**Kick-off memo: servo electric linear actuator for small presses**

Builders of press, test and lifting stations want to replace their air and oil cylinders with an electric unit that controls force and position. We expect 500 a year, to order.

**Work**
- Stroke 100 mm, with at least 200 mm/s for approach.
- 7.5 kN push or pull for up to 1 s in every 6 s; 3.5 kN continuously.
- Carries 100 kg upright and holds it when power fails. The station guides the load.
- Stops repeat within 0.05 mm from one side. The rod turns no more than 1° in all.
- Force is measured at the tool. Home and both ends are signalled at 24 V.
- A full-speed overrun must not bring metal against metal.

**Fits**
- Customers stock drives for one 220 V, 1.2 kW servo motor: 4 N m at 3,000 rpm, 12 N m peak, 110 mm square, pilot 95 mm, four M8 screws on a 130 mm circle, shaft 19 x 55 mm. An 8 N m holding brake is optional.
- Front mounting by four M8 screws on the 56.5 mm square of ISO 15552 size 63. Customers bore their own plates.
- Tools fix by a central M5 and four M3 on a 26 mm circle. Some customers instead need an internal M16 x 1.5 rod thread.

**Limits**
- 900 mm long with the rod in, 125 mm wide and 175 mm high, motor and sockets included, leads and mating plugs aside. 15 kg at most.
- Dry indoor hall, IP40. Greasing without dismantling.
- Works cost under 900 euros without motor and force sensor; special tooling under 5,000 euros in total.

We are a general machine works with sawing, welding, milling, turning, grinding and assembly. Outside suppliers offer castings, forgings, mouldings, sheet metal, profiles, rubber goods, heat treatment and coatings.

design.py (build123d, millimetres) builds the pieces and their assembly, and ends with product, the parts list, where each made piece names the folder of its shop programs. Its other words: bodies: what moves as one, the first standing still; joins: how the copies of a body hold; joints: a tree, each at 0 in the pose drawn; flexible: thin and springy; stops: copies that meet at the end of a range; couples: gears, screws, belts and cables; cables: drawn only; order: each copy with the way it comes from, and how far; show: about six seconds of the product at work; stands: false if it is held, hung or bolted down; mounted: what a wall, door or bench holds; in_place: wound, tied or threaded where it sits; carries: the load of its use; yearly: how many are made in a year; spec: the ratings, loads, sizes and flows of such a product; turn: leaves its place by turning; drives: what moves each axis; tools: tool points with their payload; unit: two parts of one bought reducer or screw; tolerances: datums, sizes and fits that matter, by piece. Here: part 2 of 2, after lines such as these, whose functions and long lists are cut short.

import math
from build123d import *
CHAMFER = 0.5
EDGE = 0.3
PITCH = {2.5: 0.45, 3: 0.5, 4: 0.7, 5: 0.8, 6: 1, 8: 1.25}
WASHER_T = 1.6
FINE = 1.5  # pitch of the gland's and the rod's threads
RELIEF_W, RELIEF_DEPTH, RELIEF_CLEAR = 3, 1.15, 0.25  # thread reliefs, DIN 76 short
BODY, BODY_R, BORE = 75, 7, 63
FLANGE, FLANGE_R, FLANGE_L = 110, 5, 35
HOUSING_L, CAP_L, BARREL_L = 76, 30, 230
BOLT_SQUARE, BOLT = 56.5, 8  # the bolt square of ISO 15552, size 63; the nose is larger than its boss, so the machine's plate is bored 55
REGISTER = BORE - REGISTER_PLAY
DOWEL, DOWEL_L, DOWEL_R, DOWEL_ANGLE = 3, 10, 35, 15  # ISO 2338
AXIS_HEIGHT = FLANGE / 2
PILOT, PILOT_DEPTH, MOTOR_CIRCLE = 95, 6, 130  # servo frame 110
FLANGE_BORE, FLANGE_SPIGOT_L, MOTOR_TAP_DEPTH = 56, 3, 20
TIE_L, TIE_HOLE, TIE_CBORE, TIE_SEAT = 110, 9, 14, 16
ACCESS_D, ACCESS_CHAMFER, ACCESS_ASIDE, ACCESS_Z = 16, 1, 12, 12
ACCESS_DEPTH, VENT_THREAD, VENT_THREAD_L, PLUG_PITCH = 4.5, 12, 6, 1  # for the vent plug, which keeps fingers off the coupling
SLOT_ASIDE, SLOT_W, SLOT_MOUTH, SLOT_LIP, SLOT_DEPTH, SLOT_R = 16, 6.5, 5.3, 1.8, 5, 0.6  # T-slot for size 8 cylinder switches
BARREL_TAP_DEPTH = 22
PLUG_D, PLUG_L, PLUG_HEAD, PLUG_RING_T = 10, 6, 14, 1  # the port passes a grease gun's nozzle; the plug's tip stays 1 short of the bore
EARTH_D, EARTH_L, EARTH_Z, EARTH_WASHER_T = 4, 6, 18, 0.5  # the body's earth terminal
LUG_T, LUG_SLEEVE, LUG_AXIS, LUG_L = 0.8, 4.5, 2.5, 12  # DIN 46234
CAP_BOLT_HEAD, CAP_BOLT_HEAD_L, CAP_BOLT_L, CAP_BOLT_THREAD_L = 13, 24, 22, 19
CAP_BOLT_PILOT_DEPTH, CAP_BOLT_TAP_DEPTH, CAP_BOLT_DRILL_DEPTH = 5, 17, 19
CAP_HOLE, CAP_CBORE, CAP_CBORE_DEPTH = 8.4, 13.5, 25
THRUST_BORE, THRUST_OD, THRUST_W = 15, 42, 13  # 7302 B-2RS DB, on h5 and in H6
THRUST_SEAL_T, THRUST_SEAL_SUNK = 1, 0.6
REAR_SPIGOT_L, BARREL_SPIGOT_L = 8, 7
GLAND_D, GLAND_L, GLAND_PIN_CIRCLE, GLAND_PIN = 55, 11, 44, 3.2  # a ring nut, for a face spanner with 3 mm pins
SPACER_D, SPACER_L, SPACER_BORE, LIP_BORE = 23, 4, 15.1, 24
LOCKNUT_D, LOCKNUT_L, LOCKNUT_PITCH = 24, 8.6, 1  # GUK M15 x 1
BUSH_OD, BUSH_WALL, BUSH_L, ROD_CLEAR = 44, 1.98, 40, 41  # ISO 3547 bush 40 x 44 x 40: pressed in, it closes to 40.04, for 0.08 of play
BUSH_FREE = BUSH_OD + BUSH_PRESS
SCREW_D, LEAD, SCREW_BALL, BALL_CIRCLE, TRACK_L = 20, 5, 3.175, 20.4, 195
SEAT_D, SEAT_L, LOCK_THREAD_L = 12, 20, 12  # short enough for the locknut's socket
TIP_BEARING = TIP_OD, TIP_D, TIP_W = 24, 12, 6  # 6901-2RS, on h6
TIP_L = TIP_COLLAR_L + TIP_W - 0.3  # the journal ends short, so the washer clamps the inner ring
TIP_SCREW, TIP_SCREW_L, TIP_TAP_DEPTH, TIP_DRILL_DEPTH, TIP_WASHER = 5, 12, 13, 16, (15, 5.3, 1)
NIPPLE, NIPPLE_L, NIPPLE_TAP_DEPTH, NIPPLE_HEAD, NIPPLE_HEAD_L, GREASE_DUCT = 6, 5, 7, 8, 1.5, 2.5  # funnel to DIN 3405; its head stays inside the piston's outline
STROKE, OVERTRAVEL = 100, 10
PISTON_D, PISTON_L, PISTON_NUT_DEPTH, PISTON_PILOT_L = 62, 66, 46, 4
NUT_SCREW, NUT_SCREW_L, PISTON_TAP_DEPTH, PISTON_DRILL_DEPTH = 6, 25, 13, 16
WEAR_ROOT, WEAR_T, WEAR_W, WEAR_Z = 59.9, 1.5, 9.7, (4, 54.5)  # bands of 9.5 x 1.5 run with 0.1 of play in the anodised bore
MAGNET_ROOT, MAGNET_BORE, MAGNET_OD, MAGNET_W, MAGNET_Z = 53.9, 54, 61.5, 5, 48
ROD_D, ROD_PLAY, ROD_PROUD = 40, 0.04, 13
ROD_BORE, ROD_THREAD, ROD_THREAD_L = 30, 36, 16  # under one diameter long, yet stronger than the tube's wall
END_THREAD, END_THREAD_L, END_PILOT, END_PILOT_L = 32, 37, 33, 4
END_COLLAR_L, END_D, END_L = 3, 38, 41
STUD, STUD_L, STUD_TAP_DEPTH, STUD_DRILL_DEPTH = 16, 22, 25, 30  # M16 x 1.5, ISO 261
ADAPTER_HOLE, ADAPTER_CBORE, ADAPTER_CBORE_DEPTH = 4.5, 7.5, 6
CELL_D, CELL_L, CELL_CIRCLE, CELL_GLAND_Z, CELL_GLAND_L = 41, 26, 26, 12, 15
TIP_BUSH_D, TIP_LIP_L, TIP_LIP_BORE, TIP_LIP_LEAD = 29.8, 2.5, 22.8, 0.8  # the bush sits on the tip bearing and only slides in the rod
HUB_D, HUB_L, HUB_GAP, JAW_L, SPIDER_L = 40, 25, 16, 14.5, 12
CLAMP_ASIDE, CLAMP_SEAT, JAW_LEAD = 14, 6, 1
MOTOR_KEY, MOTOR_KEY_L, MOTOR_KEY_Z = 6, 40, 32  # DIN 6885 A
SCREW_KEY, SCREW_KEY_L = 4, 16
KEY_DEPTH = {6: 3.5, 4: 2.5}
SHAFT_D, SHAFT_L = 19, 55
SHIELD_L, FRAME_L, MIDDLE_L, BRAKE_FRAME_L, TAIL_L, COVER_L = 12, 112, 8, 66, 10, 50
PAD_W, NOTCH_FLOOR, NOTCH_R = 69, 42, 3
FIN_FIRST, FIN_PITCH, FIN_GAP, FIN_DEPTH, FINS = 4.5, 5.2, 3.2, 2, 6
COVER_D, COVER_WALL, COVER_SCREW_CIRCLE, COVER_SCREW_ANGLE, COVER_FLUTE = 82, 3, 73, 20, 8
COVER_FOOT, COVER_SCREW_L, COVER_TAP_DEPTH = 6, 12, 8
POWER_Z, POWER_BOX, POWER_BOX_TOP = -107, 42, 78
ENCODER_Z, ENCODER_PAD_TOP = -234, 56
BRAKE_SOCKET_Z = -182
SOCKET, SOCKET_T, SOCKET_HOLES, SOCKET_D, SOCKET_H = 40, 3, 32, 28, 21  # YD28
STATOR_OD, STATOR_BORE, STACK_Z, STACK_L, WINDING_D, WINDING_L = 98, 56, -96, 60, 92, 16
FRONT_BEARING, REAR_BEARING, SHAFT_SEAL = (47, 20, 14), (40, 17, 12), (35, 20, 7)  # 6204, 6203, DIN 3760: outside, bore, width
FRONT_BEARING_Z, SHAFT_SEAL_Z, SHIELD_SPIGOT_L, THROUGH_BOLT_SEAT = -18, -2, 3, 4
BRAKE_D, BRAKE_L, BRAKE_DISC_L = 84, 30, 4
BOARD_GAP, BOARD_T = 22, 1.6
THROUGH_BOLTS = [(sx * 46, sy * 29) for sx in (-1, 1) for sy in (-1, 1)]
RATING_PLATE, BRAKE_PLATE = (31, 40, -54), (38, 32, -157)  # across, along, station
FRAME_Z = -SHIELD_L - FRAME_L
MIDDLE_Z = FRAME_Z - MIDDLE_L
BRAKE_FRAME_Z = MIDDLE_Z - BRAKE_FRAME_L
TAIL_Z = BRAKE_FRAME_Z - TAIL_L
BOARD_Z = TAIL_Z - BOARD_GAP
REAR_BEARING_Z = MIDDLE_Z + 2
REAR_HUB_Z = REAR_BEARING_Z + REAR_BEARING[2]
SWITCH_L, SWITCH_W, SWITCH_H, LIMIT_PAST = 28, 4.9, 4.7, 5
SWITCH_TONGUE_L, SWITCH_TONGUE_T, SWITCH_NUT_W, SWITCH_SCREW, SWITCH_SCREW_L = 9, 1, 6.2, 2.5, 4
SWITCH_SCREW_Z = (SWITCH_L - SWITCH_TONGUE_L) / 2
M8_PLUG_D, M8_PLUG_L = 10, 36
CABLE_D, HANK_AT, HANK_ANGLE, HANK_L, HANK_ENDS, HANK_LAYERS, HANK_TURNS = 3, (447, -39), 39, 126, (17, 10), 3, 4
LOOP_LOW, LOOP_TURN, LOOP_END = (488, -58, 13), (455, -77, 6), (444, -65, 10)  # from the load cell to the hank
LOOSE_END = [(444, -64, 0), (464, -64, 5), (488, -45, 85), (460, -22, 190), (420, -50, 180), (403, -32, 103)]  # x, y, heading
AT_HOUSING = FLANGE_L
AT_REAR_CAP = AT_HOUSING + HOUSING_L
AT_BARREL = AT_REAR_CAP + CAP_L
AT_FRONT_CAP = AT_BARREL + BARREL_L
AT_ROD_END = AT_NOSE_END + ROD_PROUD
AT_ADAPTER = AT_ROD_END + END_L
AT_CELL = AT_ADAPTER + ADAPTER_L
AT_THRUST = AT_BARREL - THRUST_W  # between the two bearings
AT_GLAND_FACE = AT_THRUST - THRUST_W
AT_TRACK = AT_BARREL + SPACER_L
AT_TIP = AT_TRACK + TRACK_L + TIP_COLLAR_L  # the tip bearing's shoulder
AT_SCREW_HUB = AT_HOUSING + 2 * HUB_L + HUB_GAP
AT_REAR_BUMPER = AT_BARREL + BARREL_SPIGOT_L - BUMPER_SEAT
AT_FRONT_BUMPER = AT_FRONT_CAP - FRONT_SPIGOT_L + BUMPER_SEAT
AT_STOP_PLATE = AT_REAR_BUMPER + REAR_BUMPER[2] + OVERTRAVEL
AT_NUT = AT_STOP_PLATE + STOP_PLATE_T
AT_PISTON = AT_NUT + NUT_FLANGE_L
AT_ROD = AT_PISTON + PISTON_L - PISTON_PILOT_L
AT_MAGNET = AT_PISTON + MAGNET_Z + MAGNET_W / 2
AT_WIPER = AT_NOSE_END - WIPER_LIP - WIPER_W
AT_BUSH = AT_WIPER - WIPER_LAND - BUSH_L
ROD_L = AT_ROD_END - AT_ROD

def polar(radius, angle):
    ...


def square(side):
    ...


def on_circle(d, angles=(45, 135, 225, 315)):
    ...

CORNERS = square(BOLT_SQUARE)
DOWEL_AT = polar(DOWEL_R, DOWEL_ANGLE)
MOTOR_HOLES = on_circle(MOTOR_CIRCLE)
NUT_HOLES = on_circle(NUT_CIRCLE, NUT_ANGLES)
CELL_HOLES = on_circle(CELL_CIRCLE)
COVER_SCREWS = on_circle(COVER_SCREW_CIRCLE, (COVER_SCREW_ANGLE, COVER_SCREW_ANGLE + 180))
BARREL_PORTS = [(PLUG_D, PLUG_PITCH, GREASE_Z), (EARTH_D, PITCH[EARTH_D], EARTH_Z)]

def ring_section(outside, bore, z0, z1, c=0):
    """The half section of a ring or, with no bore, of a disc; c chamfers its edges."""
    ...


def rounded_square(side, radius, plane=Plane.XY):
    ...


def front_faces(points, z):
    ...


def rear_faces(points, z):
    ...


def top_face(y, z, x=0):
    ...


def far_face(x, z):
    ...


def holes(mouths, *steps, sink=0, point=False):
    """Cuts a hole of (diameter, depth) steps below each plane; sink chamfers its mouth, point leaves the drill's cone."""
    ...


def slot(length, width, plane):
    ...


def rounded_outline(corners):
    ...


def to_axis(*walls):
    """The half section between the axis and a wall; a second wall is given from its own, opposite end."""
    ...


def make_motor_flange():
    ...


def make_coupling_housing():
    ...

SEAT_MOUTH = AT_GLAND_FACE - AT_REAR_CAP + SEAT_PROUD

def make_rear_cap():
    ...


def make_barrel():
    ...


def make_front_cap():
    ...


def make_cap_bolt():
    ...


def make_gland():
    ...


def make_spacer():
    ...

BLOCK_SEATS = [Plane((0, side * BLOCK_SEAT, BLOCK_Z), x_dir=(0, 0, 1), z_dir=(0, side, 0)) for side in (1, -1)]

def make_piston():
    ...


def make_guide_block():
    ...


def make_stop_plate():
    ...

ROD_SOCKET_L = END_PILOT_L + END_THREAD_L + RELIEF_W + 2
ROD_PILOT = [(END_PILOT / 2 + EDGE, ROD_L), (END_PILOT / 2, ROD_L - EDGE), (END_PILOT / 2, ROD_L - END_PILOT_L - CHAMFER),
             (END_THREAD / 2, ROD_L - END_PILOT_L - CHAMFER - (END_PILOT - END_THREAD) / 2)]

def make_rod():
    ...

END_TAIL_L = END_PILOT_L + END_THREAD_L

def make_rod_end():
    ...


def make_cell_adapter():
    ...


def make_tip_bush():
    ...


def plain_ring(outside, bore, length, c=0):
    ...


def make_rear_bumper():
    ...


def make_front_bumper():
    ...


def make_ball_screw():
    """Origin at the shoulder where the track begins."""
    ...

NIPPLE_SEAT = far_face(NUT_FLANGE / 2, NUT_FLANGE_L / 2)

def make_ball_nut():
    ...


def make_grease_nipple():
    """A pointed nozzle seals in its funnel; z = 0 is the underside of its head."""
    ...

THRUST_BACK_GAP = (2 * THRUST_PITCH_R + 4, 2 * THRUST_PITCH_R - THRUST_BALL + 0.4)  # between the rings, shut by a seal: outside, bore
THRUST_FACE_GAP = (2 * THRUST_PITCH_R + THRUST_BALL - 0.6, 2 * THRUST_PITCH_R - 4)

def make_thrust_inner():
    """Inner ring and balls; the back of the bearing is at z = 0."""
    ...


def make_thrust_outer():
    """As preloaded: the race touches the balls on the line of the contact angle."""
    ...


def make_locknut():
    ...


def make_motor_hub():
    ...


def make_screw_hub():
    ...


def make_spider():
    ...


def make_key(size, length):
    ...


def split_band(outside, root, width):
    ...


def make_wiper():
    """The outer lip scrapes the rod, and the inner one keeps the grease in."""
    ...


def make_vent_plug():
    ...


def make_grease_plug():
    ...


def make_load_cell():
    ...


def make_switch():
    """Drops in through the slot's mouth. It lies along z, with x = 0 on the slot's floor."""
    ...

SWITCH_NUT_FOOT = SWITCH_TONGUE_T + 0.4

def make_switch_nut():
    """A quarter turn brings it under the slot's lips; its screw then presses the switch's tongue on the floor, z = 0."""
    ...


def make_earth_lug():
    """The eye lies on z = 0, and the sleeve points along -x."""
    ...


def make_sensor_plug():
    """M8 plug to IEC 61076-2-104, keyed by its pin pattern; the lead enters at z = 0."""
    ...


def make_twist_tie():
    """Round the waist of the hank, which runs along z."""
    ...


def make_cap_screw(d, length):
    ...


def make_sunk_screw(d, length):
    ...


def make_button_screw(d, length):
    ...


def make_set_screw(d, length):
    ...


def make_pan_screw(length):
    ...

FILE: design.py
# ---------------------------------------------------------------- bought: the servo motor, inside

def motor_section(z):
    """The square with its corners notched for the mounting screws."""
    pad, face = PAD_W / 2, FLANGE / 2
    quarter = [(face, pad, 1), (NOTCH_FLOOR, pad, NOTCH_R), (pad, NOTCH_FLOOR, NOTCH_R), (pad, face, 1)]
    turned = [(complex(x, y) * 1j ** k, r) for k in range(4) for x, y, r in quarter]
    with BuildSketch(Plane.XY.offset(z)) as section:
        add(rounded_outline([(p.real, p.imag, r) for p, r in turned]))
        with Locations(*THROUGH_BOLTS):
            Circle(2.25, mode=Mode.SUBTRACT)
    return section.sketch


def finned_section(z):
    with BuildSketch(Plane.XY.offset(z)) as section:
        add(motor_section(0))
        Circle(STATOR_OD / 2, mode=Mode.SUBTRACT)
        with Locations(*[(sx * FLANGE / 2, sy * (FIN_FIRST + k * FIN_PITCH)) for sx in (-1, 1) for sy in (-1, 1) for k in range(FINS)]):
            Rectangle(2 * FIN_DEPTH, FIN_GAP, mode=Mode.SUBTRACT)
    return section.sketch


def rims(shield):
    """The outer edges of both faces, which show as seams."""
    return [edge for face in shield.faces().filter_by(Plane.XY) for edge in face.outer_wire().edges()]


def socket_screws(y, z):
    return [top_face(y, z + dz, dx) for dx, dz in square(SOCKET_HOLES)]


def make_front_shield():
    with BuildPart() as shield:
        extrude(rounded_square(FLANGE, FLANGE_R), -SHIELD_L)
        revolve(ring_section(PILOT - ROD_PLAY, 0, -1, PILOT_DEPTH - 1, CHAMFER), Axis.Z)
        revolve(ring_section(STATOR_OD, 90, -SHIELD_L - SHIELD_SPIGOT_L, -SHIELD_L), Axis.Z)
        revolve(ring_section(55, 0, FRONT_BEARING_Z, -SHIELD_L), Axis.Z)
        revolve(ring_section(85, 55, -4, PILOT_DEPTH), Axis.Z, mode=Mode.SUBTRACT)
        holes(rear_faces([(0, 0)], FRONT_BEARING_Z), FRONT_BEARING[::2], (SHAFT_SEAL[0], PILOT_DEPTH - FRONT_BEARING_Z))
        holes(front_faces(MOTOR_HOLES, 0), (9, SHIELD_L))
        holes(rear_faces(THROUGH_BOLTS, -SHIELD_L), (4, 10))
    return shield.part


EARTH_AT = top_face(FLANGE / 2, POWER_Z, 10.5)


def make_motor_frame():
    box = top_face(POWER_BOX_TOP, POWER_Z)
    with BuildPart() as frame:
        extrude(finned_section(FRAME_Z), FRAME_L, dir=(0, 0, 1))
        extrude(rounded_square(POWER_BOX, 4, box), FLANGE / 2 - POWER_BOX_TOP)
        holes([box], (SOCKET_D, POWER_BOX_TOP - FLANGE / 2), (12, POWER_BOX_TOP - STATOR_BORE / 2))
        holes(socket_screws(POWER_BOX_TOP, POWER_Z), (3, 7))
        holes([EARTH_AT], (3, 5.5))
    return frame.part


def make_stator():
    with BuildPart() as stator:
        revolve(ring_section(WINDING_D, STATOR_BORE + 4, STACK_Z - WINDING_L, STACK_Z + STACK_L + WINDING_L, 2), Axis.Z)
        revolve(ring_section(STATOR_OD, STATOR_BORE, STACK_Z, STACK_Z + STACK_L), Axis.Z)
    return stator.part


def make_rotor():
    steps = [(9, BOARD_Z + 4, BRAKE_FRAME_Z), (16, BRAKE_FRAME_Z, REAR_BEARING_Z), (REAR_BEARING[1], REAR_BEARING_Z, REAR_HUB_Z),
             (23, REAR_HUB_Z, STACK_Z), (STATOR_BORE - 1.4, STACK_Z, STACK_Z + STACK_L), (26, STACK_Z + STACK_L, FRONT_BEARING_Z),
             (FRONT_BEARING[1], FRONT_BEARING_Z, PILOT_DEPTH)]
    wall = [(d / 2, z) for d, *ends in steps for z in ends]
    with BuildPart() as rotor:
        revolve(to_axis(wall), Axis.Z)
        revolve(ring_section(SHAFT_D, 0, 0, SHAFT_L, CHAMFER), Axis.Z)
        extrude(slot(MOTOR_KEY_L, MOTOR_KEY, Plane((-SHAFT_D / 2, 0, MOTOR_KEY_Z), x_dir=(0, 0, 1), z_dir=(1, 0, 0))), KEY_DEPTH[MOTOR_KEY], mode=Mode.SUBTRACT)
    return rotor.part


def make_outer_ring(outside, bore, width):
    return plain_ring(outside, bore + (outside - bore) / 3 + 0.2, width, EDGE)


def make_inner_ring(outside, bore, width):
    return plain_ring(bore + (outside - bore) / 3, bore, width)


def make_middle_shield():
    with BuildPart() as shield:
        extrude(motor_section(MIDDLE_Z), MIDDLE_L, dir=(0, 0, 1))
        chamfer(rims(shield), CHAMFER)
        revolve(ring_section(STATOR_OD, 90, MIDDLE_Z - SHIELD_SPIGOT_L, FRAME_Z + SHIELD_SPIGOT_L), Axis.Z)
        revolve(ring_section(50, 0, FRAME_Z, REAR_HUB_Z), Axis.Z)
        holes(front_faces([(0, 0)], REAR_HUB_Z), REAR_BEARING[::2], (34, REAR_HUB_Z - MIDDLE_Z))
    return shield.part


def make_brake_frame():
    with BuildPart() as frame:
        extrude(finned_section(BRAKE_FRAME_Z), BRAKE_FRAME_L, dir=(0, 0, 1))
        holes([top_face(FLANGE / 2, BRAKE_SOCKET_Z)], (12, 10))
    return frame.part


def make_rear_shield():
    with BuildPart() as shield:
        extrude(motor_section(TAIL_Z), TAIL_L, dir=(0, 0, 1))
        chamfer(rims(shield), CHAMFER)
        revolve(ring_section(STATOR_OD, BRAKE_D, BRAKE_FRAME_Z, BRAKE_FRAME_Z + SHIELD_SPIGOT_L), Axis.Z)
        holes(rear_faces([(0, 0)], TAIL_Z), (20, TAIL_L))
        holes(rear_faces(THROUGH_BOLTS, TAIL_Z), (7.5, THROUGH_BOLT_SEAT))
        holes(rear_faces(COVER_SCREWS, TAIL_Z), (3, COVER_TAP_DEPTH))
    return shield.part


def make_brake_magnet():
    """Coil pot with its springs and armature, and the counter plate on three posts."""
    disc = BRAKE_FRAME_Z + BRAKE_L
    with BuildPart() as magnet:
        revolve(ring_section(BRAKE_D, 32, BRAKE_FRAME_Z, disc), Axis.Z)
        revolve(ring_section(BRAKE_D, BRAKE_D - 6, disc - 5, disc - 4.5), Axis.Z, mode=Mode.SUBTRACT)
        revolve(ring_section(BRAKE_D, 40, disc + BRAKE_DISC_L + 0.3, disc + BRAKE_DISC_L + 4), Axis.Z)
        with Locations((0, 0, disc + BRAKE_DISC_L / 2)), PolarLocations(BRAKE_D / 2 - 4, 3, 30):
            Cylinder(3, BRAKE_DISC_L + 2)
    return magnet.part


def make_brake_disc():
    disc = BRAKE_FRAME_Z + BRAKE_L + 0.15  # as released; without current it is clamped
    with BuildPart() as rotor:
        revolve(ring_section(BRAKE_D - 16, 16, disc, disc + BRAKE_DISC_L), Axis.Z)
        revolve(ring_section(28, 16, disc - 3, disc + 13), Axis.Z)
    return rotor.part


def make_encoder_body():
    with BuildPart() as body:
        revolve(ring_section(48, 0, BOARD_Z, TAIL_Z), Axis.Z)
        holes(rear_faces([(0, 0)], BOARD_Z), (42, 10), (20, BOARD_GAP))
    return body.part


def make_code_disc():
    with BuildPart() as disc:
        revolve(ring_section(38, 9, BOARD_Z + 4, BOARD_Z + 5), Axis.Z)
        revolve(ring_section(16, 9, BOARD_Z + 4, BOARD_Z + 14), Axis.Z)
    return disc.part


def make_encoder_board():
    with BuildPart() as board:
        revolve(ring_section(48, 0, BOARD_Z - BOARD_T, BOARD_Z), Axis.Z)
        with Locations((0, -15, BOARD_Z + 1.5)):
            Box(8, 6, 3)  # read head
        with Locations((0, -4, BOARD_Z - BOARD_T - 0.8)):
            Box(10, 6, 1.6)  # line driver
        with Locations((0, 17, BOARD_Z - BOARD_T - 3)):
            Box(18, 6, 6)  # header
    return board.part


def make_encoder_cover():
    pad, back = top_face(ENCODER_PAD_TOP, ENCODER_Z), TAIL_Z - COVER_L
    with BuildPart() as cover:
        revolve(ring_section(COVER_D, 0, back, TAIL_Z), Axis.Z)
        fillet(cover.edges().filter_by(GeomType.CIRCLE).sort_by(Axis.Z)[0], 3)
        extrude(rounded_square(SOCKET, 4, pad), -20)
        with BuildSketch(Plane.XY.offset(TAIL_Z)):
            Circle(COVER_D / 2 - COVER_WALL)
            with Locations(*COVER_SCREWS):
                Circle(COVER_FLUTE / 2 + COVER_WALL, mode=Mode.SUBTRACT)
        extrude(amount=COVER_WALL - COVER_L, mode=Mode.SUBTRACT)
        with BuildSketch(Plane.XY.offset(back)), PolarLocations((COVER_SCREW_CIRCLE + COVER_FLUTE) / 2, len(COVER_SCREWS), COVER_SCREW_ANGLE):
            SlotCenterToCenter(COVER_FLUTE, COVER_FLUTE)  # flutes down to the screws' heads
        extrude(amount=COVER_L - COVER_FOOT, mode=Mode.SUBTRACT)
        holes(front_faces(COVER_SCREWS, TAIL_Z), (3.4, COVER_FOOT))
        holes([pad], (24, 20))
        holes(socket_screws(ENCODER_PAD_TOP, ENCODER_Z), (3, 7))
    return cover.part


def make_socket(pins, pin_d):
    """Flanged socket with a key in its shell; z = 0 is the face that it stands on."""
    with BuildPart() as socket:
        extrude(rounded_square(SOCKET, 4), SOCKET_T)
        revolve(ring_section(SOCKET_D, 0, SOCKET_T, SOCKET_H), Axis.Z)
        holes(front_faces([(0, 0)], SOCKET_H), (SOCKET_D - 4, 12))
        holes(front_faces(square(SOCKET_HOLES), SOCKET_T), (3.4, SOCKET_T))
        with Locations((SOCKET_D / 2 - 2, 0, SOCKET_H - 7)):
            Box(2, 2.5, 12)
        with Locations((0, 0, SOCKET_H - 8)), Locations(*pins):
            Cylinder(pin_d / 2, 10)
    return socket.part


def make_dust_cap():
    with BuildPart() as cap:
        revolve(to_axis([(16, SOCKET_T + 3), (16, SOCKET_H - 1), (18, SOCKET_H), (18, SOCKET_H + 2)]), Axis.Z)
        revolve(ring_section(35, 0, SOCKET_H - 9, SOCKET_H - 4, 1), Axis.Z)  # grip bead
        extrude(slot(16, 6, Plane((18, 0, SOCKET_H + 0.5))), 1.5)  # pull tab
        revolve(ring_section(SOCKET_D, 0, 0, SOCKET_H), Axis.Z, mode=Mode.SUBTRACT)
    return cap.part


def make_brake_socket():
    with BuildPart() as socket:
        revolve(ring_section(12, 0, -5, 17), Axis.Z)
        revolve(ring_section(15, 0, 0, 3), Axis.Z)
        holes(front_faces([(0, 0)], 17), (9.5, 8))
        with Locations((0, 0, 12)), PolarLocations(2.5, 3):
            Cylinder(0.5, 7)
    return socket.part


def make_brake_cap():
    with BuildPart() as cap:
        revolve(to_axis([(8, 3), (7.5, 20)]), Axis.Z)
        fillet(cap.edges().filter_by(GeomType.CIRCLE).sort_by(Axis.Z)[-1], 3)
        revolve(ring_section(12, 0, 0, 17), Axis.Z, mode=Mode.SUBTRACT)
    return cap.part


def make_plate(across, along):
    with BuildPart() as plate:
        with BuildSketch():
            RectangleRounded(across, along, 1.5)
        extrude(amount=0.4)
    return plate.part


# ---------------------------------------------------------------- places

def at(station):
    """z forward along the rod, y up, x to the far side."""
    return Plane((station, 0, AXIS_HEIGHT), x_dir=(0, 1, 0), z_dir=(1, 0, 0)).location


def back_at(station):
    """The same, turned end for end."""
    return at(station) * Rot(0, 180, 0)


def spot(station, aside=0, up=0):
    return [station, aside, AXIS_HEIGHT + up]


SWITCHES = [(AT_MAGNET - LIMIT_PAST, SLOT_ASIDE), (AT_MAGNET, -SLOT_ASIDE), (AT_MAGNET + STROKE + LIMIT_PAST, -SLOT_ASIDE)]  # rear limit, home, front limit
SWITCH_PLACES = [at(station) * Pos(BODY / 2 - SLOT_DEPTH, up) for station, up in SWITCHES]
SWITCH_PLUGS = [(station - 90, aside, M8_PLUG_D / 2) for (station, _), aside in zip(SWITCHES, (62, 46, 46))]
CELL_PLUG = (AT_FRONT_CAP - 5, 18, M8_PLUG_D / 2)
GREASE_PORT, EARTH_PORT = (at(AT_BARREL) * far_face(BODY / 2, z).location for *_, z in BARREL_PORTS)
VENT_SEAT = top_face(BODY / 2 - ACCESS_DEPTH, ACCESS_Z, ACCESS_ASIDE)
EARTH_END = (60, 46)  # the lug for the machine's earth bar
SOCKET_PLACES = [at(0) * top_face(y, z).location for y, z in ((POWER_BOX_TOP, POWER_Z), (ENCODER_PAD_TOP, ENCODER_Z))]
HANK = Pos(*HANK_AT) * Rot(0, 0, HANK_ANGLE)

if __name__ == "__main__":
    thrust_inner, thrust_outer, spacer, cap_bolt = make_thrust_inner(), make_thrust_outer(), make_spacer(), make_cap_bolt()
    dowel, guide_block, wear_ring = plain_ring(DOWEL, 0, DOWEL_L, EDGE), make_guide_block(), split_band(WEAR_ROOT + 2 * WEAR_T, WEAR_ROOT, WEAR_W)
    tie_screw, motor_screw, nut_screw = make_cap_screw(8, TIE_L), make_cap_screw(8, 30), make_sunk_screw(NUT_SCREW, NUT_SCREW_L)
    clamp_screw, cell_screw, through_bolt = make_cap_screw(5, 16), make_cap_screw(4, 16), make_cap_screw(4, 200)
    motor_washer, socket_screw, dust_cap = plain_ring(15, 8.4, WASHER_T), make_pan_screw(8), make_dust_cap()
    switch, switch_nut, switch_screw = make_switch(), make_switch_nut(), make_set_screw(SWITCH_SCREW, SWITCH_SCREW_L)
    sensor_plug, earth_lug, cover_screw = make_sensor_plug(), make_earth_lug(), make_pan_screw(COVER_SCREW_L)
    back_seal, face_seal = plain_ring(*THRUST_BACK_GAP, THRUST_SEAL_T), plain_ring(*THRUST_FACE_GAP, THRUST_SEAL_T)
    clamp = top_face(CLAMP_SEAT, ACCESS_Z, CLAMP_ASIDE).location
    brake_socket = at(0) * top_face(FLANGE / 2, BRAKE_SOCKET_Z).location
    assembly = Compound(children=[
        at(AT_BARREL) * make_barrel(),  # Barrel-1
        at(AT_FRONT_CAP) * make_front_cap(),  # Front cap-1
        at(AT_REAR_CAP) * make_rear_cap(),  # Rear cap-1
        at(AT_HOUSING) * make_coupling_housing(),  # Coupling housing-1
        at(0) * make_motor_flange(),  # Motor flange-1
        *[back_at(AT_REAR_CAP + CAP_CBORE_DEPTH) * Pos(*p) * cap_bolt for p in CORNERS],  # Cap bolt
        *[at(AT_FRONT_CAP + CAP_L - CAP_CBORE_DEPTH) * Pos(*p) * cap_bolt for p in CORNERS],  # Cap bolt
        *[back_at(TIE_SEAT) * Pos(*p) * tie_screw for p in CORNERS],  # Housing screw
        *[at(joint - DOWEL_L / 2) * Pos(*DOWEL_AT) * dowel for joint in (AT_HOUSING, AT_REAR_CAP, AT_BARREL, AT_FRONT_CAP)],  # Dowel
        at(AT_HOUSING) * VENT_SEAT.location * make_vent_plug(),  # Vent plug-1
        GREASE_PORT * plain_ring(PLUG_HEAD, PLUG_D + 0.2, PLUG_RING_T),  # Sealing washer-1
        GREASE_PORT * Pos(0, 0, PLUG_RING_T) * make_grease_plug(),  # Grease plug-1
        EARTH_PORT * plain_ring(8, EARTH_D + 0.3, EARTH_WASHER_T),  # Earth washer-1
        *[place * earth_lug for place in (EARTH_PORT * Pos(0, 0, EARTH_WASHER_T), Pos(*EARTH_END) * Rot(0, 0, 180))],  # Earth lug
        EARTH_PORT * Pos(0, 0, EARTH_WASHER_T + LUG_T) * make_button_screw(EARTH_D, EARTH_L),  # Barrel earth screw-1
        *[place(AT_THRUST) * thrust_outer for place in (at, back_at)],  # Thrust bearing outer
        *[place(AT_THRUST) * thrust_inner for place in (at, back_at)],  # Thrust bearing inner
        *[place(AT_THRUST) * Pos(0, 0, THRUST_SEAL_SUNK) * back_seal for place in (at, back_at)],  # Thrust bearing back seal
        *[place(AT_THRUST) * Pos(0, 0, THRUST_W - THRUST_SEAL_SUNK - THRUST_SEAL_T) * face_seal for place in (at, back_at)],  # Thrust bearing face seal
        at(AT_GLAND_FACE - GLAND_L) * make_gland(),  # Bearing gland-1
        *[at(station) * spacer for station in (AT_BARREL, AT_GLAND_FACE - SPACER_L)],  # Spacer
        back_at(AT_GLAND_FACE - SPACER_L) * make_locknut(),  # Locknut-1
        at(AT_REAR_BUMPER) * make_rear_bumper(),  # Rear bumper-1
        back_at(AT_FRONT_BUMPER) * make_front_bumper(),  # Front bumper-1
        at(AT_BUSH) * plain_ring(BUSH_FREE, BUSH_FREE - 2 * BUSH_WALL, BUSH_L, EDGE),  # Rod bush-1
        at(AT_WIPER) * make_wiper(),  # Wiper-1
        at(AT_TRACK) * make_ball_screw(),  # Ball screw-1
        at(AT_TIP) * make_outer_ring(*TIP_BEARING),  # Tip bearing outer-1
        at(AT_TIP) * make_inner_ring(*TIP_BEARING),  # Tip bearing inner-1
        at(AT_TIP - TIP_LIP_L) * make_tip_bush(),  # Tip bush-1
        at(AT_TIP + TIP_W) * plain_ring(*TIP_WASHER),  # Tip washer-1
        at(AT_TIP + TIP_W + TIP_WASHER[2]) * make_cap_screw(TIP_SCREW, TIP_SCREW_L),  # Tip screw-1
        at(AT_NUT) * make_ball_nut(),  # Ball nut-1
        at(AT_NUT) * NIPPLE_SEAT.location * make_grease_nipple(),  # Grease nipple-1
        at(AT_STOP_PLATE) * make_stop_plate(),  # Stop plate-1
        *[at(AT_STOP_PLATE) * face.location * nut_screw for face in rear_faces(NUT_HOLES, 0)],  # Piston screw
        at(AT_PISTON) * make_piston(),  # Piston-1
        *[at(AT_PISTON + z) * wear_ring for z in WEAR_Z],  # Wear band
        at(AT_PISTON + MAGNET_Z) * split_band(MAGNET_OD, MAGNET_BORE, MAGNET_W),  # Magnet band-1
        *[at(AT_PISTON) * seat.location * guide_block for seat in BLOCK_SEATS],  # Guide block
        at(AT_ROD) * make_rod(),  # Rod-1
        at(AT_ROD_END) * make_rod_end(),  # Rod end-1
        at(AT_ADAPTER) * make_cell_adapter(),  # Cell adapter-1
        *[back_at(AT_ADAPTER + ADAPTER_CBORE_DEPTH) * Pos(*p) * cell_screw for p in CELL_HOLES],  # Adapter screw
        at(AT_CELL) * make_load_cell(),  # Load cell-1
        at(AT_HOUSING) * make_motor_hub(),  # Motor hub-1
        at(AT_HOUSING + HUB_L + (HUB_GAP - SPIDER_L) / 2) * make_spider(),  # Spider-1
        back_at(AT_SCREW_HUB) * make_screw_hub(),  # Screw hub-1
        *[hub * clamp * clamp_screw for hub in (at(AT_HOUSING), back_at(AT_SCREW_HUB))],  # Clamp screw
        back_at(MOTOR_KEY_Z) * far_face(SHAFT_D / 2 - KEY_DEPTH[MOTOR_KEY], 0).location * make_key(MOTOR_KEY, MOTOR_KEY_L),  # Motor key-1
        at(AT_SCREW_HUB - SEAT_L / 2) * far_face(SEAT_D / 2 - KEY_DEPTH[SCREW_KEY], 0).location * make_key(SCREW_KEY, SCREW_KEY_L),  # Screw key-1
        *[back_at(-SHIELD_L) * Pos(*p) * motor_washer for p in MOTOR_HOLES],  # Motor washer
        *[back_at(-SHIELD_L - WASHER_T) * Pos(*p) * motor_screw for p in MOTOR_HOLES],  # Motor screw
        at(0) * make_front_shield(),  # Motor front shield-1
        at(0) * make_motor_frame(),  # Motor frame-1
        at(0) * make_stator(),  # Motor stator-1
        at(0) * make_rotor(),  # Motor rotor-1
        at(FRONT_BEARING_Z) * make_outer_ring(*FRONT_BEARING),  # Motor front bearing outer-1
        at(FRONT_BEARING_Z) * make_inner_ring(*FRONT_BEARING),  # Motor front bearing inner-1
        at(REAR_BEARING_Z) * make_outer_ring(*REAR_BEARING),  # Motor rear bearing outer-1
        at(REAR_BEARING_Z) * make_inner_ring(*REAR_BEARING),  # Motor rear bearing inner-1
        at(SHAFT_SEAL_Z) * plain_ring(*SHAFT_SEAL, EDGE),  # Motor shaft seal-1
        at(0) * make_middle_shield(),  # Motor middle shield-1
        at(0) * make_brake_frame(),  # Brake frame-1
        at(0) * make_brake_magnet(),  # Brake magnet-1
        at(0) * make_brake_disc(),  # Brake disc-1
        at(0) * make_rear_shield(),  # Motor rear shield-1
        *[back_at(TAIL_Z + THROUGH_BOLT_SEAT) * Pos(*p) * through_bolt for p in THROUGH_BOLTS],  # Motor through bolt
        at(0) * make_encoder_body(),  # Encoder body-1
        at(0) * make_code_disc(),  # Encoder disc-1
        at(0) * make_encoder_board(),  # Encoder board-1
        at(0) * make_encoder_cover(),  # Encoder cover-1
        *[at(0) * face.location * cover_screw for face in rear_faces(COVER_SCREWS, TAIL_Z - COVER_FOOT)],  # Cover screw
        at(0) * EARTH_AT.location * make_pan_screw(4),  # Earth screw-1
        SOCKET_PLACES[0] * make_socket(on_circle(12), 2.5),  # Power socket-1
        SOCKET_PLACES[1] * make_socket(on_circle(17, range(18, 360, 36)) + on_circle(8, range(0, 360, 72)), 1),  # Encoder socket-1
        *[place * Pos(*p, SOCKET_T) * socket_screw for place in SOCKET_PLACES for p in square(SOCKET_HOLES)],  # Socket screw
        *[place * Rot(0, 0, turn) * dust_cap for place, turn in zip(SOCKET_PLACES, (-15, 0))],  # Dust cap
        brake_socket * make_brake_socket(),  # Brake socket-1
        brake_socket * make_brake_cap(),  # Brake dust cap-1
        at(0) * top_face(FLANGE / 2, RATING_PLATE[2]).location * make_plate(*RATING_PLATE[:2]),  # Motor rating plate-1
        at(0) * top_face(FLANGE / 2, BRAKE_PLATE[2]).location * make_plate(*BRAKE_PLATE[:2]),  # Brake rating plate-1
        *[place * switch for place in SWITCH_PLACES],  # Magnetic switch
        *[place * far_face(0, SWITCH_SCREW_Z).location * switch_nut for place in SWITCH_PLACES],  # Switch nut
        *[place * far_face(SWITCH_TONGUE_T + SWITCH_SCREW_L, SWITCH_SCREW_Z).location * switch_screw for place in SWITCH_PLACES],  # Switch screw
        *[Pos(*p) * Rot(0, -90, 0) * sensor_plug for p in [*SWITCH_PLUGS, CELL_PLUG]],  # Sensor plug
        HANK * Plane.YZ.location * make_twist_tie(),  # Twist tie-1
    ])


# ---------------------------------------------------------------- the product

def copies(name, last, first=1):
    return [f"{name}-{k}" for k in range(first, last + 1)]


def thread(male, d, z0, z1, pitch=None, at=(0, 0)):
    return {"male": male, "d": d, "pitch": pitch or PITCH[d], "from": [*at, z0], "to": [*at, z1]}


def tapped(mouths, d, depth, pitch=None):
    return [{"male": False, "d": d, "pitch": pitch or PITCH[d], "from": list(m.origin), "to": list(m.origin - m.z_dir * depth)} for m in mouths]


def made(folder, material, finish, *threads):
    return {"folder": folder, "material": material, "finish": finish, "threads": list(threads)}


def bought(name, material, finish, grams, *threads):
    return {"bought": name, "material": material, "finish": finish, "grams": grams, "threads": list(threads)}


def lead(d, finish, *points):
    return {"d": d, "finish": finish, "through": [["frame", list(p), list(way)] for p, way in points]}


def hank():
    """The spare cable, in flat turns of staggered length, layer on layer. The first lies free over the tie, as slack for the stroke."""
    tied = [(layer, turn) for layer in reversed(range(HANK_LAYERS)) for turn in range(HANK_TURNS)[::1 if layer % 2 else -1]]
    points = []
    for layer, turn in [(HANK_LAYERS, 1), *tied]:
        z, sway = 1 + CABLE_D * (layer + (1 if layer == HANK_LAYERS else 0.5)), 1.5 * turn * (layer % HANK_LAYERS - 1)
        waist, tip = CABLE_D * (HANK_TURNS - 0.5 - turn), HANK_L / 2 - CABLE_D * turn * (1 + layer * 0.7)
        near, far = max(HANK_ENDS[0] - CABLE_D * turn, HANK_ENDS[1]), HANK_ENDS[1]
        for x, y, way in [(0, -waist, 0), (tip - far, sway - far, 0), (tip, sway, 90), (tip - far, sway + far, 180),
                          (0, waist, 180), (near - tip, sway + near, 180), (-tip, sway, 270), (near - tip, sway - near, 0)]:
            points.append(["frame", list((HANK * Pos(x, y, z)).position), [*polar(1, HANK_ANGLE + way), 0]])
    return points


MOTOR = "AC servo motor 110ST-M04030, 220 V 1.2 kW 4 N m, with 24 V holding brake and 2500-line encoder"
BALL_SCREW = "ball screw SFU2005 C7 with machined ends and flanged nut, free of axial play by oversize balls (class P1)"
COUPLING = "jaw coupling D40 L66, clamp hubs bored 19 (stepped, 20 deep) and 12, with keyways"
THRUST = "angular contact ball bearing 7302 B-2RS DB, 15 x 42 x 13: matched pair with 300 N preload, sealed and greased for life"
TIP = "sealed ball bearing 6901-2RS, 12 x 24 x 6"
ALUMINIUM, CLEAR, BRONZE, BLACK = "aluminium 6061-T6", "#dcdcd8 anodised aluminium", "#857858 anodised aluminium", "black paint"

MOTOR_TURNING = ["Motor rotor-1", "Motor front bearing inner-1", "Motor rear bearing inner-1", "Brake disc-1", "Encoder disc-1"]
MOTOR_STANDING = ["Motor front shield-1", "Motor frame-1", "Motor stator-1", "Motor front bearing outer-1", "Motor rear bearing outer-1",
                  "Motor shaft seal-1", "Motor middle shield-1", "Brake frame-1", "Brake magnet-1", "Motor rear shield-1",
                  *copies("Motor through bolt", 4), "Encoder body-1", "Encoder board-1", "Encoder cover-1", "Earth screw-1", "Power socket-1",
                  "Encoder socket-1", *copies("Socket screw", 8), *copies("Dust cap", 2), "Brake socket-1", "Brake dust cap-1",
                  *copies("Cover screw", len(COVER_SCREWS)), "Motor rating plate-1", "Brake rating plate-1"]
THRUST_PARTS = [[f"Thrust bearing {part}-{k}" for part in ("outer", "inner", "back seal", "face seal")] for k in (1, 2)]
FRONT, REAR, ABOVE, BELOW, FAR, NEAR = [1, 0, 0], [-1, 0, 0], [0, 0, 1], [0, 0, -1], [0, 1, 0], [0, -1, 0]
MOTOR_TORQUE, MOTOR_RPM, EFFICIENCY, FORCE_LIMIT = 4, 3000, 0.85, 7500  # the drive caps the motor's 12 N m peak at the body's limit
RATED_FORCE = round(2 * math.pi * MOTOR_TORQUE * EFFICIENCY / LEAD * 1000, -1)

product = {
    "name": "Inline servo electric cylinder",
    "yearly": 500,
    "pieces": {
        "Barrel": made("barrel", "aluminium 6063-T6", CLEAR, *tapped(rear_faces(CORNERS, 0) + front_faces(CORNERS, BARREL_L), BOLT, BARREL_TAP_DEPTH),
                       *[hole for d, pitch, z in BARREL_PORTS for hole in tapped([far_face(BODY / 2, z)], d, (BODY - BORE) / 2, pitch)]),
        "Front cap": made("front_cap", ALUMINIUM, BRONZE),
        "Rear cap": made("rear_cap", ALUMINIUM, BRONZE, thread(False, GLAND_D, -REAR_SPIGOT_L, SEAT_MOUTH - RELIEF_W, FINE)),
        "Coupling housing": made("coupling_housing", ALUMINIUM, CLEAR, *tapped([VENT_SEAT], VENT_THREAD, VENT_THREAD_L + PLUG_PITCH, PLUG_PITCH)),

        "Motor flange": made("motor_flange", ALUMINIUM, CLEAR, *tapped(rear_faces(MOTOR_HOLES, 0), BOLT, MOTOR_TAP_DEPTH)),
        "Cap bolt": made("cap_bolt", "alloy steel 42CrMo4", "blackened steel", thread(True, BOLT, -CAP_BOLT_L, CAP_BOLT_THREAD_L - CAP_BOLT_L),
                         thread(False, BOLT, CAP_BOLT_HEAD_L - CAP_BOLT_PILOT_DEPTH, CAP_BOLT_HEAD_L - CAP_BOLT_TAP_DEPTH)),
        "Bearing gland": made("gland", "steel C45", "blackened steel", thread(True, GLAND_D, 0, GLAND_L, FINE)),
        "Spacer": made("spacer", "steel C45", "blackened steel"),
        "Rear bumper": made("rear_bumper", "TPU", "#9a3b22 plastic"),
        "Front bumper": made("front_bumper", "TPU", "#9a3b22 plastic"),
        "Tip bush": made("tip_bush", "acetal (POM)", "white plastic"),
        "Piston": made("piston", ALUMINIUM, "aluminium", thread(False, ROD_THREAD, PISTON_NUT_DEPTH, PISTON_L - PISTON_PILOT_L, FINE),
                       *tapped(rear_faces(NUT_HOLES, 0), NUT_SCREW, PISTON_TAP_DEPTH)),
        "Guide block": made("guide_block", "acetal (POM)", "white plastic"),
        "Rod": made("rod", "steel C45", "chrome", thread(True, ROD_THREAD, -ROD_THREAD_L, -RELIEF_W, FINE),
                    thread(False, END_THREAD, ROD_L - ROD_SOCKET_L + RELIEF_W, ROD_PILOT[-1][1], FINE)),
        "Rod end": made("rod_end", "stainless steel 303", "polished stainless steel", thread(True, END_THREAD, -END_TAIL_L, -END_PILOT_L - RELIEF_W, FINE),
                        thread(False, STUD, END_L, END_L - STUD_TAP_DEPTH, FINE)),
        "Cell adapter": made("cell_adapter", "stainless steel 303", "polished stainless steel", thread(True, STUD, -STUD_L, -RELIEF_W, FINE)),
        "Stop plate": made("stop_plate", ALUMINIUM, "aluminium"),

        "Ball screw": bought(BALL_SCREW, "bearing steel 100Cr6", "steel", 510, *tapped(front_faces([(0, 0)], TRACK_L + TIP_L), TIP_SCREW, TIP_TAP_DEPTH),
                             thread(True, THRUST_BORE, AT_SCREW_HUB - AT_TRACK, AT_SCREW_HUB - AT_TRACK + LOCK_THREAD_L, LOCKNUT_PITCH)),
        "Ball nut": bought(BALL_SCREW, "case-hardening steel 16MnCr5", "steel", 340, *tapped([NIPPLE_SEAT], NIPPLE, NIPPLE_TAP_DEPTH)),
        "Grease nipple": bought("flush funnel grease nipple M6, low head, with check ball", "free-cutting steel 11SMnPb30", "zinc steel", 1.3,
                                thread(True, NIPPLE, 0, -NIPPLE_L)),
        "Thrust bearing outer": bought(THRUST, "bearing steel 100Cr6", "steel", 42),
        "Thrust bearing inner": bought(THRUST, "bearing steel 100Cr6", "steel", 40),
        "Thrust bearing back seal": bought(THRUST, "rubber NBR", "black rubber", 1),
        "Thrust bearing face seal": bought(THRUST, "rubber NBR", "black rubber", 1),
        "Tip bearing outer": bought(TIP, "bearing steel 100Cr6", "steel", 7),
        "Tip bearing inner": bought(TIP, "bearing steel 100Cr6", "steel", 4),
        "Locknut": bought("self-locking slotted lock nut GUK M15x1", "steel C45", "zinc steel", 14, thread(False, THRUST_BORE, 0, LOCKNUT_L, LOCKNUT_PITCH)),
        "Motor hub": bought(COUPLING, ALUMINIUM, "aluminium", 72, *tapped([top_face(-0.75, ACCESS_Z, CLAMP_ASIDE)], 5, 13)),
        "Screw hub": bought(COUPLING, ALUMINIUM, "aluminium", 84, *tapped([top_face(-0.75, ACCESS_Z, CLAMP_ASIDE)], 5, 13)),
        "Spider": bought("polyurethane spider 98 Shore A for a D40 jaw coupling", "TPU", "red plastic", 9),
        "Motor key": bought("parallel key DIN 6885 A 6x6x40", "steel C45", "steel", 11),
        "Screw key": bought("parallel key DIN 6885 A 4x4x16", "steel C45", "steel", 2),
        "Rod bush": bought("self-lubricating wrapped bronze bush ISO 3547 40x44x40", "phosphor bronze", "bronze", 88),
        "Wiper": bought("rod wiper DHS 40x48x5/6.5", "TPU", "black rubber", 4),
        "Vent plug": bought("screw-in vent plug M12x1 with hexagon socket and moulded-in steel mesh, openings 0.7", "PA6", "black plastic", 1, thread(True, VENT_THREAD, 0, -VENT_THREAD_L, PLUG_PITCH)),
        "Wear band": {**bought("moulded split guide ring 9.5 x 1.5 for a 63 bore, PTFE-filled acetal", "acetal (POM)", "#c9b86a plastic", 4), "flexible": True},
        "Magnet band": bought("rubber-bonded piston magnet band for a 63 bore", "rubber NBR", "black rubber", 12),  # filled with ferrite
        "Load cell": bought("column force sensor 10 kN, 2 mV/V at 10 V, with 3.5 m cable", "stainless steel 420", "polished stainless steel", 220,
                            *tapped(rear_faces(CELL_HOLES, 0), 4, 8), *tapped(front_faces(CELL_HOLES, CELL_L), 3, 8), *tapped(front_faces([(0, 0)], CELL_L), 5, 10)),
        "Magnetic switch": bought("drop-in magnetic cylinder sensor for T-slot, 24 V PNP, with lead", "PA6", "black plastic", 3),
        "Switch nut": bought("quarter-turn clamp nut M2.5 for a 6.5 T-slot", "stainless steel 304", "stainless steel", 0.5,
                             thread(False, SWITCH_SCREW, SWITCH_H, SWITCH_NUT_FOOT)),
        "Sensor plug": bought("M8 plug, 4 pins, moulded on its lead", "TPU", "black plastic", 7),
        "Twist tie": {**bought("twist tie", "PVC", "black plastic", 0.3), "flexible": True},
        "Housing screw": {"bought": f"ISO4762 M8x{TIE_L}", "finish": "blackened steel"},
        "Motor screw": {"bought": "ISO4762 M8x30", "finish": "blackened steel"},
        "Motor washer": bought("small washer ISO 7092 M8", "steel C45", "blackened steel", 1.5),
        "Piston screw": {"bought": f"ISO10642 M{NUT_SCREW}x{NUT_SCREW_L}", "finish": "blackened steel"},
        "Tip screw": {"bought": f"ISO4762 M{TIP_SCREW}x{TIP_SCREW_L}", "finish": "blackened steel"},
        "Tip washer": bought("large washer ISO 7093 M5", "mild steel S235", "zinc steel", 1.2),
        "Clamp screw": {"bought": "ISO4762 M5x16", "finish": "blackened steel"},
        "Adapter screw": {"bought": "ISO4762 M4x16", "finish": "blackened steel"},
        "Grease plug": bought("short blanking plug M10x1 with collar and hexagon socket", "brass C360", "nickel", 6, thread(True, PLUG_D, 0, -PLUG_L, PLUG_PITCH)),
        "Sealing washer": bought("sealing washer DIN 7603 A 10x14x1", "aluminium 1050-H14", "aluminium", 0.2),
        "Barrel earth screw": {"bought": f"ISO7380 M{EARTH_D}x{EARTH_L}"},
        "Earth washer": bought("serrated lock washer DIN 6798 A 4.3", "spring steel", "zinc steel", 0.15),  # its teeth bite through the anodising
        "Earth lug": bought("crimp ring terminal DIN 46234 4-2.5", "copper", "tin", 0.9),
        "Switch screw": {"bought": f"ISO4026 M{SWITCH_SCREW}x{SWITCH_SCREW_L}"},
        "Dowel": {"bought": f"ISO2338 {DOWEL}x{DOWEL_L}"},

        "Motor front shield": bought(MOTOR, "aluminium A380", BLACK, 370, *tapped(rear_faces(THROUGH_BOLTS, -SHIELD_L), 4, 10)),
        "Motor frame": bought(MOTOR, "aluminium 6063-T6", BLACK, 900, *tapped(socket_screws(POWER_BOX_TOP, POWER_Z), 3, 7), *tapped([EARTH_AT], 3, 5.5)),
        "Motor stator": bought(MOTOR, "copper", "copper", 1900),  # steel laminations and their copper winding
        "Motor rotor": bought(MOTOR, "steel C45", "steel", 1200),  # with its magnets
        "Motor front bearing outer": bought(MOTOR, "bearing steel 100Cr6", "steel", 75),  # 6204
        "Motor front bearing inner": bought(MOTOR, "bearing steel 100Cr6", "steel", 31),
        "Motor rear bearing outer": bought(MOTOR, "bearing steel 100Cr6", "steel", 46),  # 6203
        "Motor rear bearing inner": bought(MOTOR, "bearing steel 100Cr6", "steel", 19),
        "Motor shaft seal": bought(MOTOR, "rubber NBR", "black rubber", 8),
        "Motor middle shield": bought(MOTOR, "aluminium A380", BLACK, 225),
        "Brake frame": bought(MOTOR, "aluminium 6063-T6", BLACK, 490),
        "Brake magnet": bought(MOTOR, "mild steel S235", "zinc steel", 800),
        "Brake disc": bought(MOTOR, "mild steel S235", "dark grey paint", 80),
        "Motor rear shield": bought(MOTOR, "aluminium A380", BLACK, 280, *tapped(rear_faces(COVER_SCREWS, TAIL_Z), 3, COVER_TAP_DEPTH)),
        "Motor through bolt": bought(MOTOR, "bolt steel 23MnB4", "blackened steel", 20, thread(True, 4, -180, -200)),
        "Encoder body": bought(MOTOR, ALUMINIUM, "aluminium", 55),
        "Encoder disc": bought(MOTOR, "stainless steel 304", "stainless steel", 12),
        "Encoder board": bought(MOTOR, "FR4", "green plastic", 8),
        "Encoder cover": bought(MOTOR, "aluminium A380", BLACK, 180, *tapped(socket_screws(ENCODER_PAD_TOP, ENCODER_Z), 3, 7)),
        "Cover screw": bought(MOTOR, "mild steel S235", "blackened steel", 1, thread(True, 3, 0, -COVER_SCREW_L)),
        "Earth screw": bought(MOTOR, "mild steel S235", "zinc steel", 0.6, thread(True, 3, 0, -4)),
        "Power socket": bought(MOTOR, "zinc", BLACK, 45),
        "Encoder socket": bought(MOTOR, "zinc", BLACK, 45),
        "Socket screw": bought(MOTOR, "mild steel S235", "zinc steel", 0.8, thread(True, 3, 0, -8)),
        "Dust cap": bought(MOTOR, "TPE", "black plastic", 5),
        "Brake socket": bought(MOTOR, "brass C360", "nickel", 12),
        "Brake dust cap": bought(MOTOR, "TPE", "#1673e0 plastic", 2),
        "Motor rating plate": bought(MOTOR, "aluminium 1050-H14", "aluminium", 1.3),
        "Brake rating plate": bought(MOTOR, "aluminium 1050-H14", "aluminium", 1.3),
    },
    "bodies": {
        "frame": ["Barrel-1"],
        "spindle": [*MOTOR_TURNING, "Motor key-1", "Motor hub-1", "Spider-1", "Screw hub-1", *copies("Clamp screw", 2), "Screw key-1", "Ball screw-1",
                    "Locknut-1", *copies("Spacer", 2), *copies("Thrust bearing inner", 2), "Tip bearing inner-1", "Tip washer-1", "Tip screw-1"],
        "rod": ["Ball nut-1", "Grease nipple-1", "Stop plate-1", *copies("Piston screw", 6), "Piston-1", *copies("Wear band", 2), "Magnet band-1",
                *copies("Guide block", 2), "Rod-1", "Rod end-1", "Cell adapter-1", *copies("Adapter screw", 4), "Load cell-1"],
    },
    "joins": [
        ["Rod bush-1", "Front cap-1", "press"], *[[block, "Piston-1", "press"] for block in copies("Guide block", 2)],
        ["Rear bumper-1", "Rear cap-1", "snap"], ["Front bumper-1", "Front cap-1", "snap"], ["Tip bush-1", "Tip bearing outer-1", "snap"],
        ["Magnet band-1", "Piston-1", "glue"],
        ["Motor hub-1", "Motor rotor-1", "clamp"], ["Screw hub-1", "Ball screw-1", "clamp"],
    ],
    "joints": [
        {"name": "stroke", "type": "slide", "on": "frame", "moves": "rod", "at": spot(AT_BUSH), "axis": FRONT, "range": [-OVERTRAVEL, STROKE + OVERTRAVEL]},
        {"name": "spindle", "type": "hinge", "on": "frame", "moves": "spindle", "at": spot(AT_THRUST), "axis": FRONT},
    ],
    "couples": [{"follows": "spindle", "drive": "stroke", "ratio": -360 / LEAD, "between": ["Ball screw-1", "Ball nut-1"], "unit": True}],
    "stops": [{"joint": "stroke", "at": -OVERTRAVEL, "between": ["Stop plate-1", "Rear bumper-1"]},
              {"joint": "stroke", "at": STROKE + OVERTRAVEL, "between": ["Piston-1", "Front bumper-1"]}],
    "drives": [{"joint": "stroke", "by": ["Motor stator-1", "Motor rotor-1"], "rated": RATED_FORCE, "peak": FORCE_LIMIT, "speed": MOTOR_RPM * LEAD / 60, "brake": True}],
    "tools": [{"on": "Load cell-1", "at": spot(AT_CELL + CELL_L), "payload_kg": 100}],  # on a guide of its own; a tool that pulls takes all four M3, in class 12.9
    # Supplies, all from the cabinet, which is left out:
    #   220 V three-phase from the servo drive, 5 A, 15 A peak: power socket (25 A pins), U V W of 1.5 mm2 to the winding, earth to its own screw
    #   earth from the machine's earth bar: 2.5 mm2 to the barrel's own screw
    #   24 V 0.6 A from the drive's brake relay: brake socket, two wires to the coil; without current the springs hold the shaft
    #   5 V 0.2 A from the drive's encoder port: encoder socket, one shielded loom to the encoder board
    #   24 V 30 mA from the drive's I/O: plugs 1 to 3, three cores each, to the rear limit, home and front limit switches (limits normally closed)
    #   10 V 30 mA from the bridge amplifier: plug 4, four shielded cores to the load cell
    # The cabinet holds the 16 A breaker and the 2 A fuse of the 24 V; the drive trips on overload before the winding overheats.
    # Its stop button opens the drive's safe-torque-off inputs and the brake relay.
    "cables": [
        *[lead(2.5, f"{colour} plastic", (spot(POWER_Z, aside, POWER_BOX_TOP), BELOW), (spot(POWER_Z, aside, WINDING_D / 2), BELOW))
          for aside, colour in ((-3, "red"), (0, "yellow"), (3, "blue"))],
        lead(2.5, "green plastic", (spot(POWER_Z, 6, POWER_BOX_TOP), BELOW), (spot(POWER_Z, EARTH_AT.origin.X, FLANGE / 2 + 2.4), BELOW)),
        *[lead(1.5, f"{colour} plastic", (spot(BRAKE_SOCKET_Z, aside, FLANGE / 2 - 5), BELOW), (spot(BRAKE_SOCKET_Z, aside, BRAKE_D / 2), BELOW))
          for aside, colour in ((-2, "red"), (2, "black"))],
        lead(4, "grey plastic", (spot(ENCODER_Z, 0, ENCODER_PAD_TOP), BELOW), (spot(BOARD_Z - BOARD_T - 3, 0, 20), BELOW)),
        *[lead(2.5, "black rubber", (spot(station - SWITCH_L / 2, BODY / 2 - 2.5, up), REAR), (spot(station - 36, BODY / 2 + 5, up), (-1, 0.5, 0)),
               ((station - 62, plug[1] - 2, (AXIS_HEIGHT + up) / 2), (-0.4, 0.1, -1)), (plug, REAR))
          for (station, up), plug in zip(SWITCHES, SWITCH_PLUGS)],
        lead(3.5, "green plastic", (spot(AT_BARREL + EARTH_Z - LUG_L, BODY / 2 + EARTH_WASHER_T + LUG_AXIS), REAR),
             ((AT_REAR_CAP, BODY / 2 + 5, 32), (-0.6, 0.1, -1)), ((EARTH_END[0] + LUG_L, EARTH_END[1], LUG_AXIS), REAR)),
        {"d": CABLE_D, "finish": "black rubber", "through": [
            ["rod", spot(AT_CELL + CELL_GLAND_Z, -CELL_D / 2 - CELL_GLAND_L), NEAR],
            ["rod", list(LOOP_LOW), [-0.7, -0.55, -0.45]],
            ["frame", list(LOOP_TURN), REAR],
            ["frame", list(LOOP_END), [0.2, 1, 0.1]],
            *hank(),
            *[["frame", [x, y, CABLE_D / 2], [*polar(1, heading), 0]] for x, y, heading in LOOSE_END],
            ["frame", list(CELL_PLUG), REAR]]},
    ],
    "order": [
        {"put": ["Rear cap-1"]},
        {"put": THRUST_PARTS[0], "from": REAR, "travel": 45},
        {"put": THRUST_PARTS[1], "from": REAR, "travel": 35},
        {"put": ["Bearing gland-1"], "from": REAR, "travel": 20},
        {"put": ["Rear bumper-1"], "from": FRONT, "travel": 15},
        {"group": "screw set", "steps": [
            {"put": ["Ball screw-1", "Ball nut-1"]},
            {"put": ["Grease nipple-1"], "from": FAR, "travel": 15},
            {"put": ["Piston-1"], "from": FRONT, "travel": 190},
            {"put": ["Stop plate-1"], "from": REAR, "travel": 100},
            {"put": copies("Piston screw", 6), "from": REAR, "travel": 30},
            {"put": ["Spacer-1"], "from": REAR, "travel": 75}]},
        {"put": ["@screw set"], "from": FRONT, "travel": 90},
        {"put": ["Spacer-2"], "from": REAR, "travel": 45},
        {"put": ["Locknut-1"], "from": REAR, "travel": 40},
        {"put": ["Tip bearing outer-1", "Tip bearing inner-1"], "from": FRONT, "travel": 15},
        {"put": ["Tip washer-1"], "from": FRONT, "travel": 10},
        {"put": ["Tip screw-1"], "from": FRONT, "travel": 20},
        {"put": ["Tip bush-1"], "from": FRONT, "travel": 20},
        {"put": ["Rod-1"], "from": FRONT, "travel": 150},
        {"put": ["Rod end-1"], "from": FRONT, "travel": 50},  # hook spanners here and in the piston's pocket tighten both threads of the rod
        {"put": copies("Wear band", 2), "in_place": "opened"},  # sprung over the piston, they close on their grooves
        {"put": ["Magnet band-1"], "in_place": "wound"},  # a strip, glued once round its groove
        {"put": ["Guide block-1"], "from": ABOVE, "travel": 15},
        {"put": ["Guide block-2"], "from": BELOW, "travel": 15},
        {"put": ["Dowel-3"], "from": FRONT, "travel": 15},
        {"put": ["Barrel-1"], "from": FRONT, "travel": 350},
        {"put": copies("Cap bolt", 4), "from": REAR, "travel": 55},
        {"put": ["Dowel-4"], "from": FRONT, "travel": 15},
        {"group": "front end", "steps": [
            {"put": ["Front cap-1"]},
            {"put": ["Rod bush-1"], "from": REAR, "travel": 60},
            {"put": ["Front bumper-1"], "from": REAR, "travel": 15},
            {"put": ["Wiper-1"], "from": FRONT, "travel": 15}]},  # folded into its groove
        {"put": ["@front end"], "from": FRONT, "travel": 135},
        {"put": copies("Cap bolt", 8, 5), "from": FRONT, "travel": 55},
        {"put": ["Screw key-1"], "from": FAR, "travel": 15},
        {"put": ["Screw hub-1"], "from": REAR, "travel": 35},
        {"put": ["Clamp screw-2"], "from": ABOVE, "travel": 35},
        {"put": ["Spider-1"], "from": REAR, "travel": 25},
        {"put": ["Dowel-2"], "from": REAR, "travel": 15},
        {"put": ["Coupling housing-1"], "from": REAR, "travel": 85},
        {"put": ["Dowel-1"], "from": REAR, "travel": 15},
        {"put": ["Motor flange-1"], "from": REAR, "travel": 20},
        {"put": copies("Housing screw", 4), "from": REAR, "travel": 135},
        {"group": "motor", "steps": [
            {"put": MOTOR_STANDING + MOTOR_TURNING},
            {"put": ["Motor key-1"], "from": NEAR, "travel": 15},
            {"put": ["Motor hub-1"], "from": FRONT, "travel": 30},
            {"put": ["Clamp screw-1"], "from": ABOVE, "travel": 35}]},
        {"put": ["@motor"], "from": REAR, "travel": 85},  # the ball screw turns freely, so the spider follows the jaws' lead-in
        {"put": copies("Motor washer", 4), "from": REAR, "travel": 10},
        {"put": copies("Motor screw", 4), "from": REAR, "travel": 35},
        {"put": ["Vent plug-1"], "from": ABOVE, "travel": 15},
        {"group": "tip", "steps": [
            {"put": ["Load cell-1"]},
            {"put": ["Cell adapter-1"], "from": REAR, "travel": 10},
            {"put": copies("Adapter screw", 4), "from": REAR, "travel": 50}]},
        {"put": ["@tip"], "from": FRONT, "travel": 30},
        {"put": ["Sealing washer-1", "Earth washer-1"], "from": FAR, "travel": 10},
        {"put": copies("Earth lug", 2), "from": FAR, "travel": 30},
        {"put": ["Grease plug-1", "Barrel earth screw-1"], "from": FAR, "travel": 15},
        {"put": copies("Magnetic switch", 3), "from": FAR, "travel": 10},
        *[{"put": [nut], "from": FAR, "travel": 10, "turn": {"at": spot(station + SWITCH_SCREW_Z, BODY / 2, up), "axis": FAR, "angle": 90}}
          for nut, (station, up) in zip(copies("Switch nut", 3), SWITCHES)],
        {"put": copies("Switch screw", 3), "from": FAR, "travel": 10},
        {"put": copies("Sensor plug", 4), "from": FAR, "travel": 60},  # they come on their sensors' leads
        {"put": ["Twist tie-1"], "in_place": "tied"},
    ],
    # A pressing cycle: rapid approach, slow press, dwell, return home.
    "show": [{"move": {"stroke": 80}, "seconds": 1.5}, {"move": {"stroke": STROKE}, "seconds": 2},
             {"move": {"stroke": STROKE}, "seconds": 0.7}, {"move": {"stroke": 0}, "seconds": 1.8}],
    "carries": [{"on": ["Load cell-1"], "newtons": FORCE_LIMIT, "way": REAR}],
    "tolerances": {
        "Rear cap": {"features": [{"at": [REGISTER / 2, 0, -REAR_SPIGOT_L / 2], "size": "h6"}]},
        "Coupling housing": {"features": [{"at": [BORE / 2, 0, HOUSING_L / 2], "size": "H7"}]},
        "Motor flange": {"features": [{"at": [REGISTER / 2, 0, FLANGE_L + FLANGE_SPIGOT_L / 2], "size": "h7"}]},
    },
    "stands": False,
    "mounted": ["Front cap-1"],  # drawn onto the machine by four screws in the cap bolts' heads
    "spec": {
        "grams": 13500,
        "volts": 220, "watts": 1200,
        "loads": [{"on": "Load cell-1", "newtons": FORCE_LIMIT, "way": way, "at": spot(AT_CELL + CELL_L)} for way in (REAR, FRONT)],
        "mates": [["Motor flange-1", f"PCD {MOTOR_CIRCLE}"], ["Front cap-1", f"holes {BOLT_SQUARE}"], ["Load cell-1", f"PCD {CELL_CIRCLE}"],
                  ["Rod end-1", "M16x1.5"]],  # for a clevis, eye or floating joint in place of the load cell
    },
}
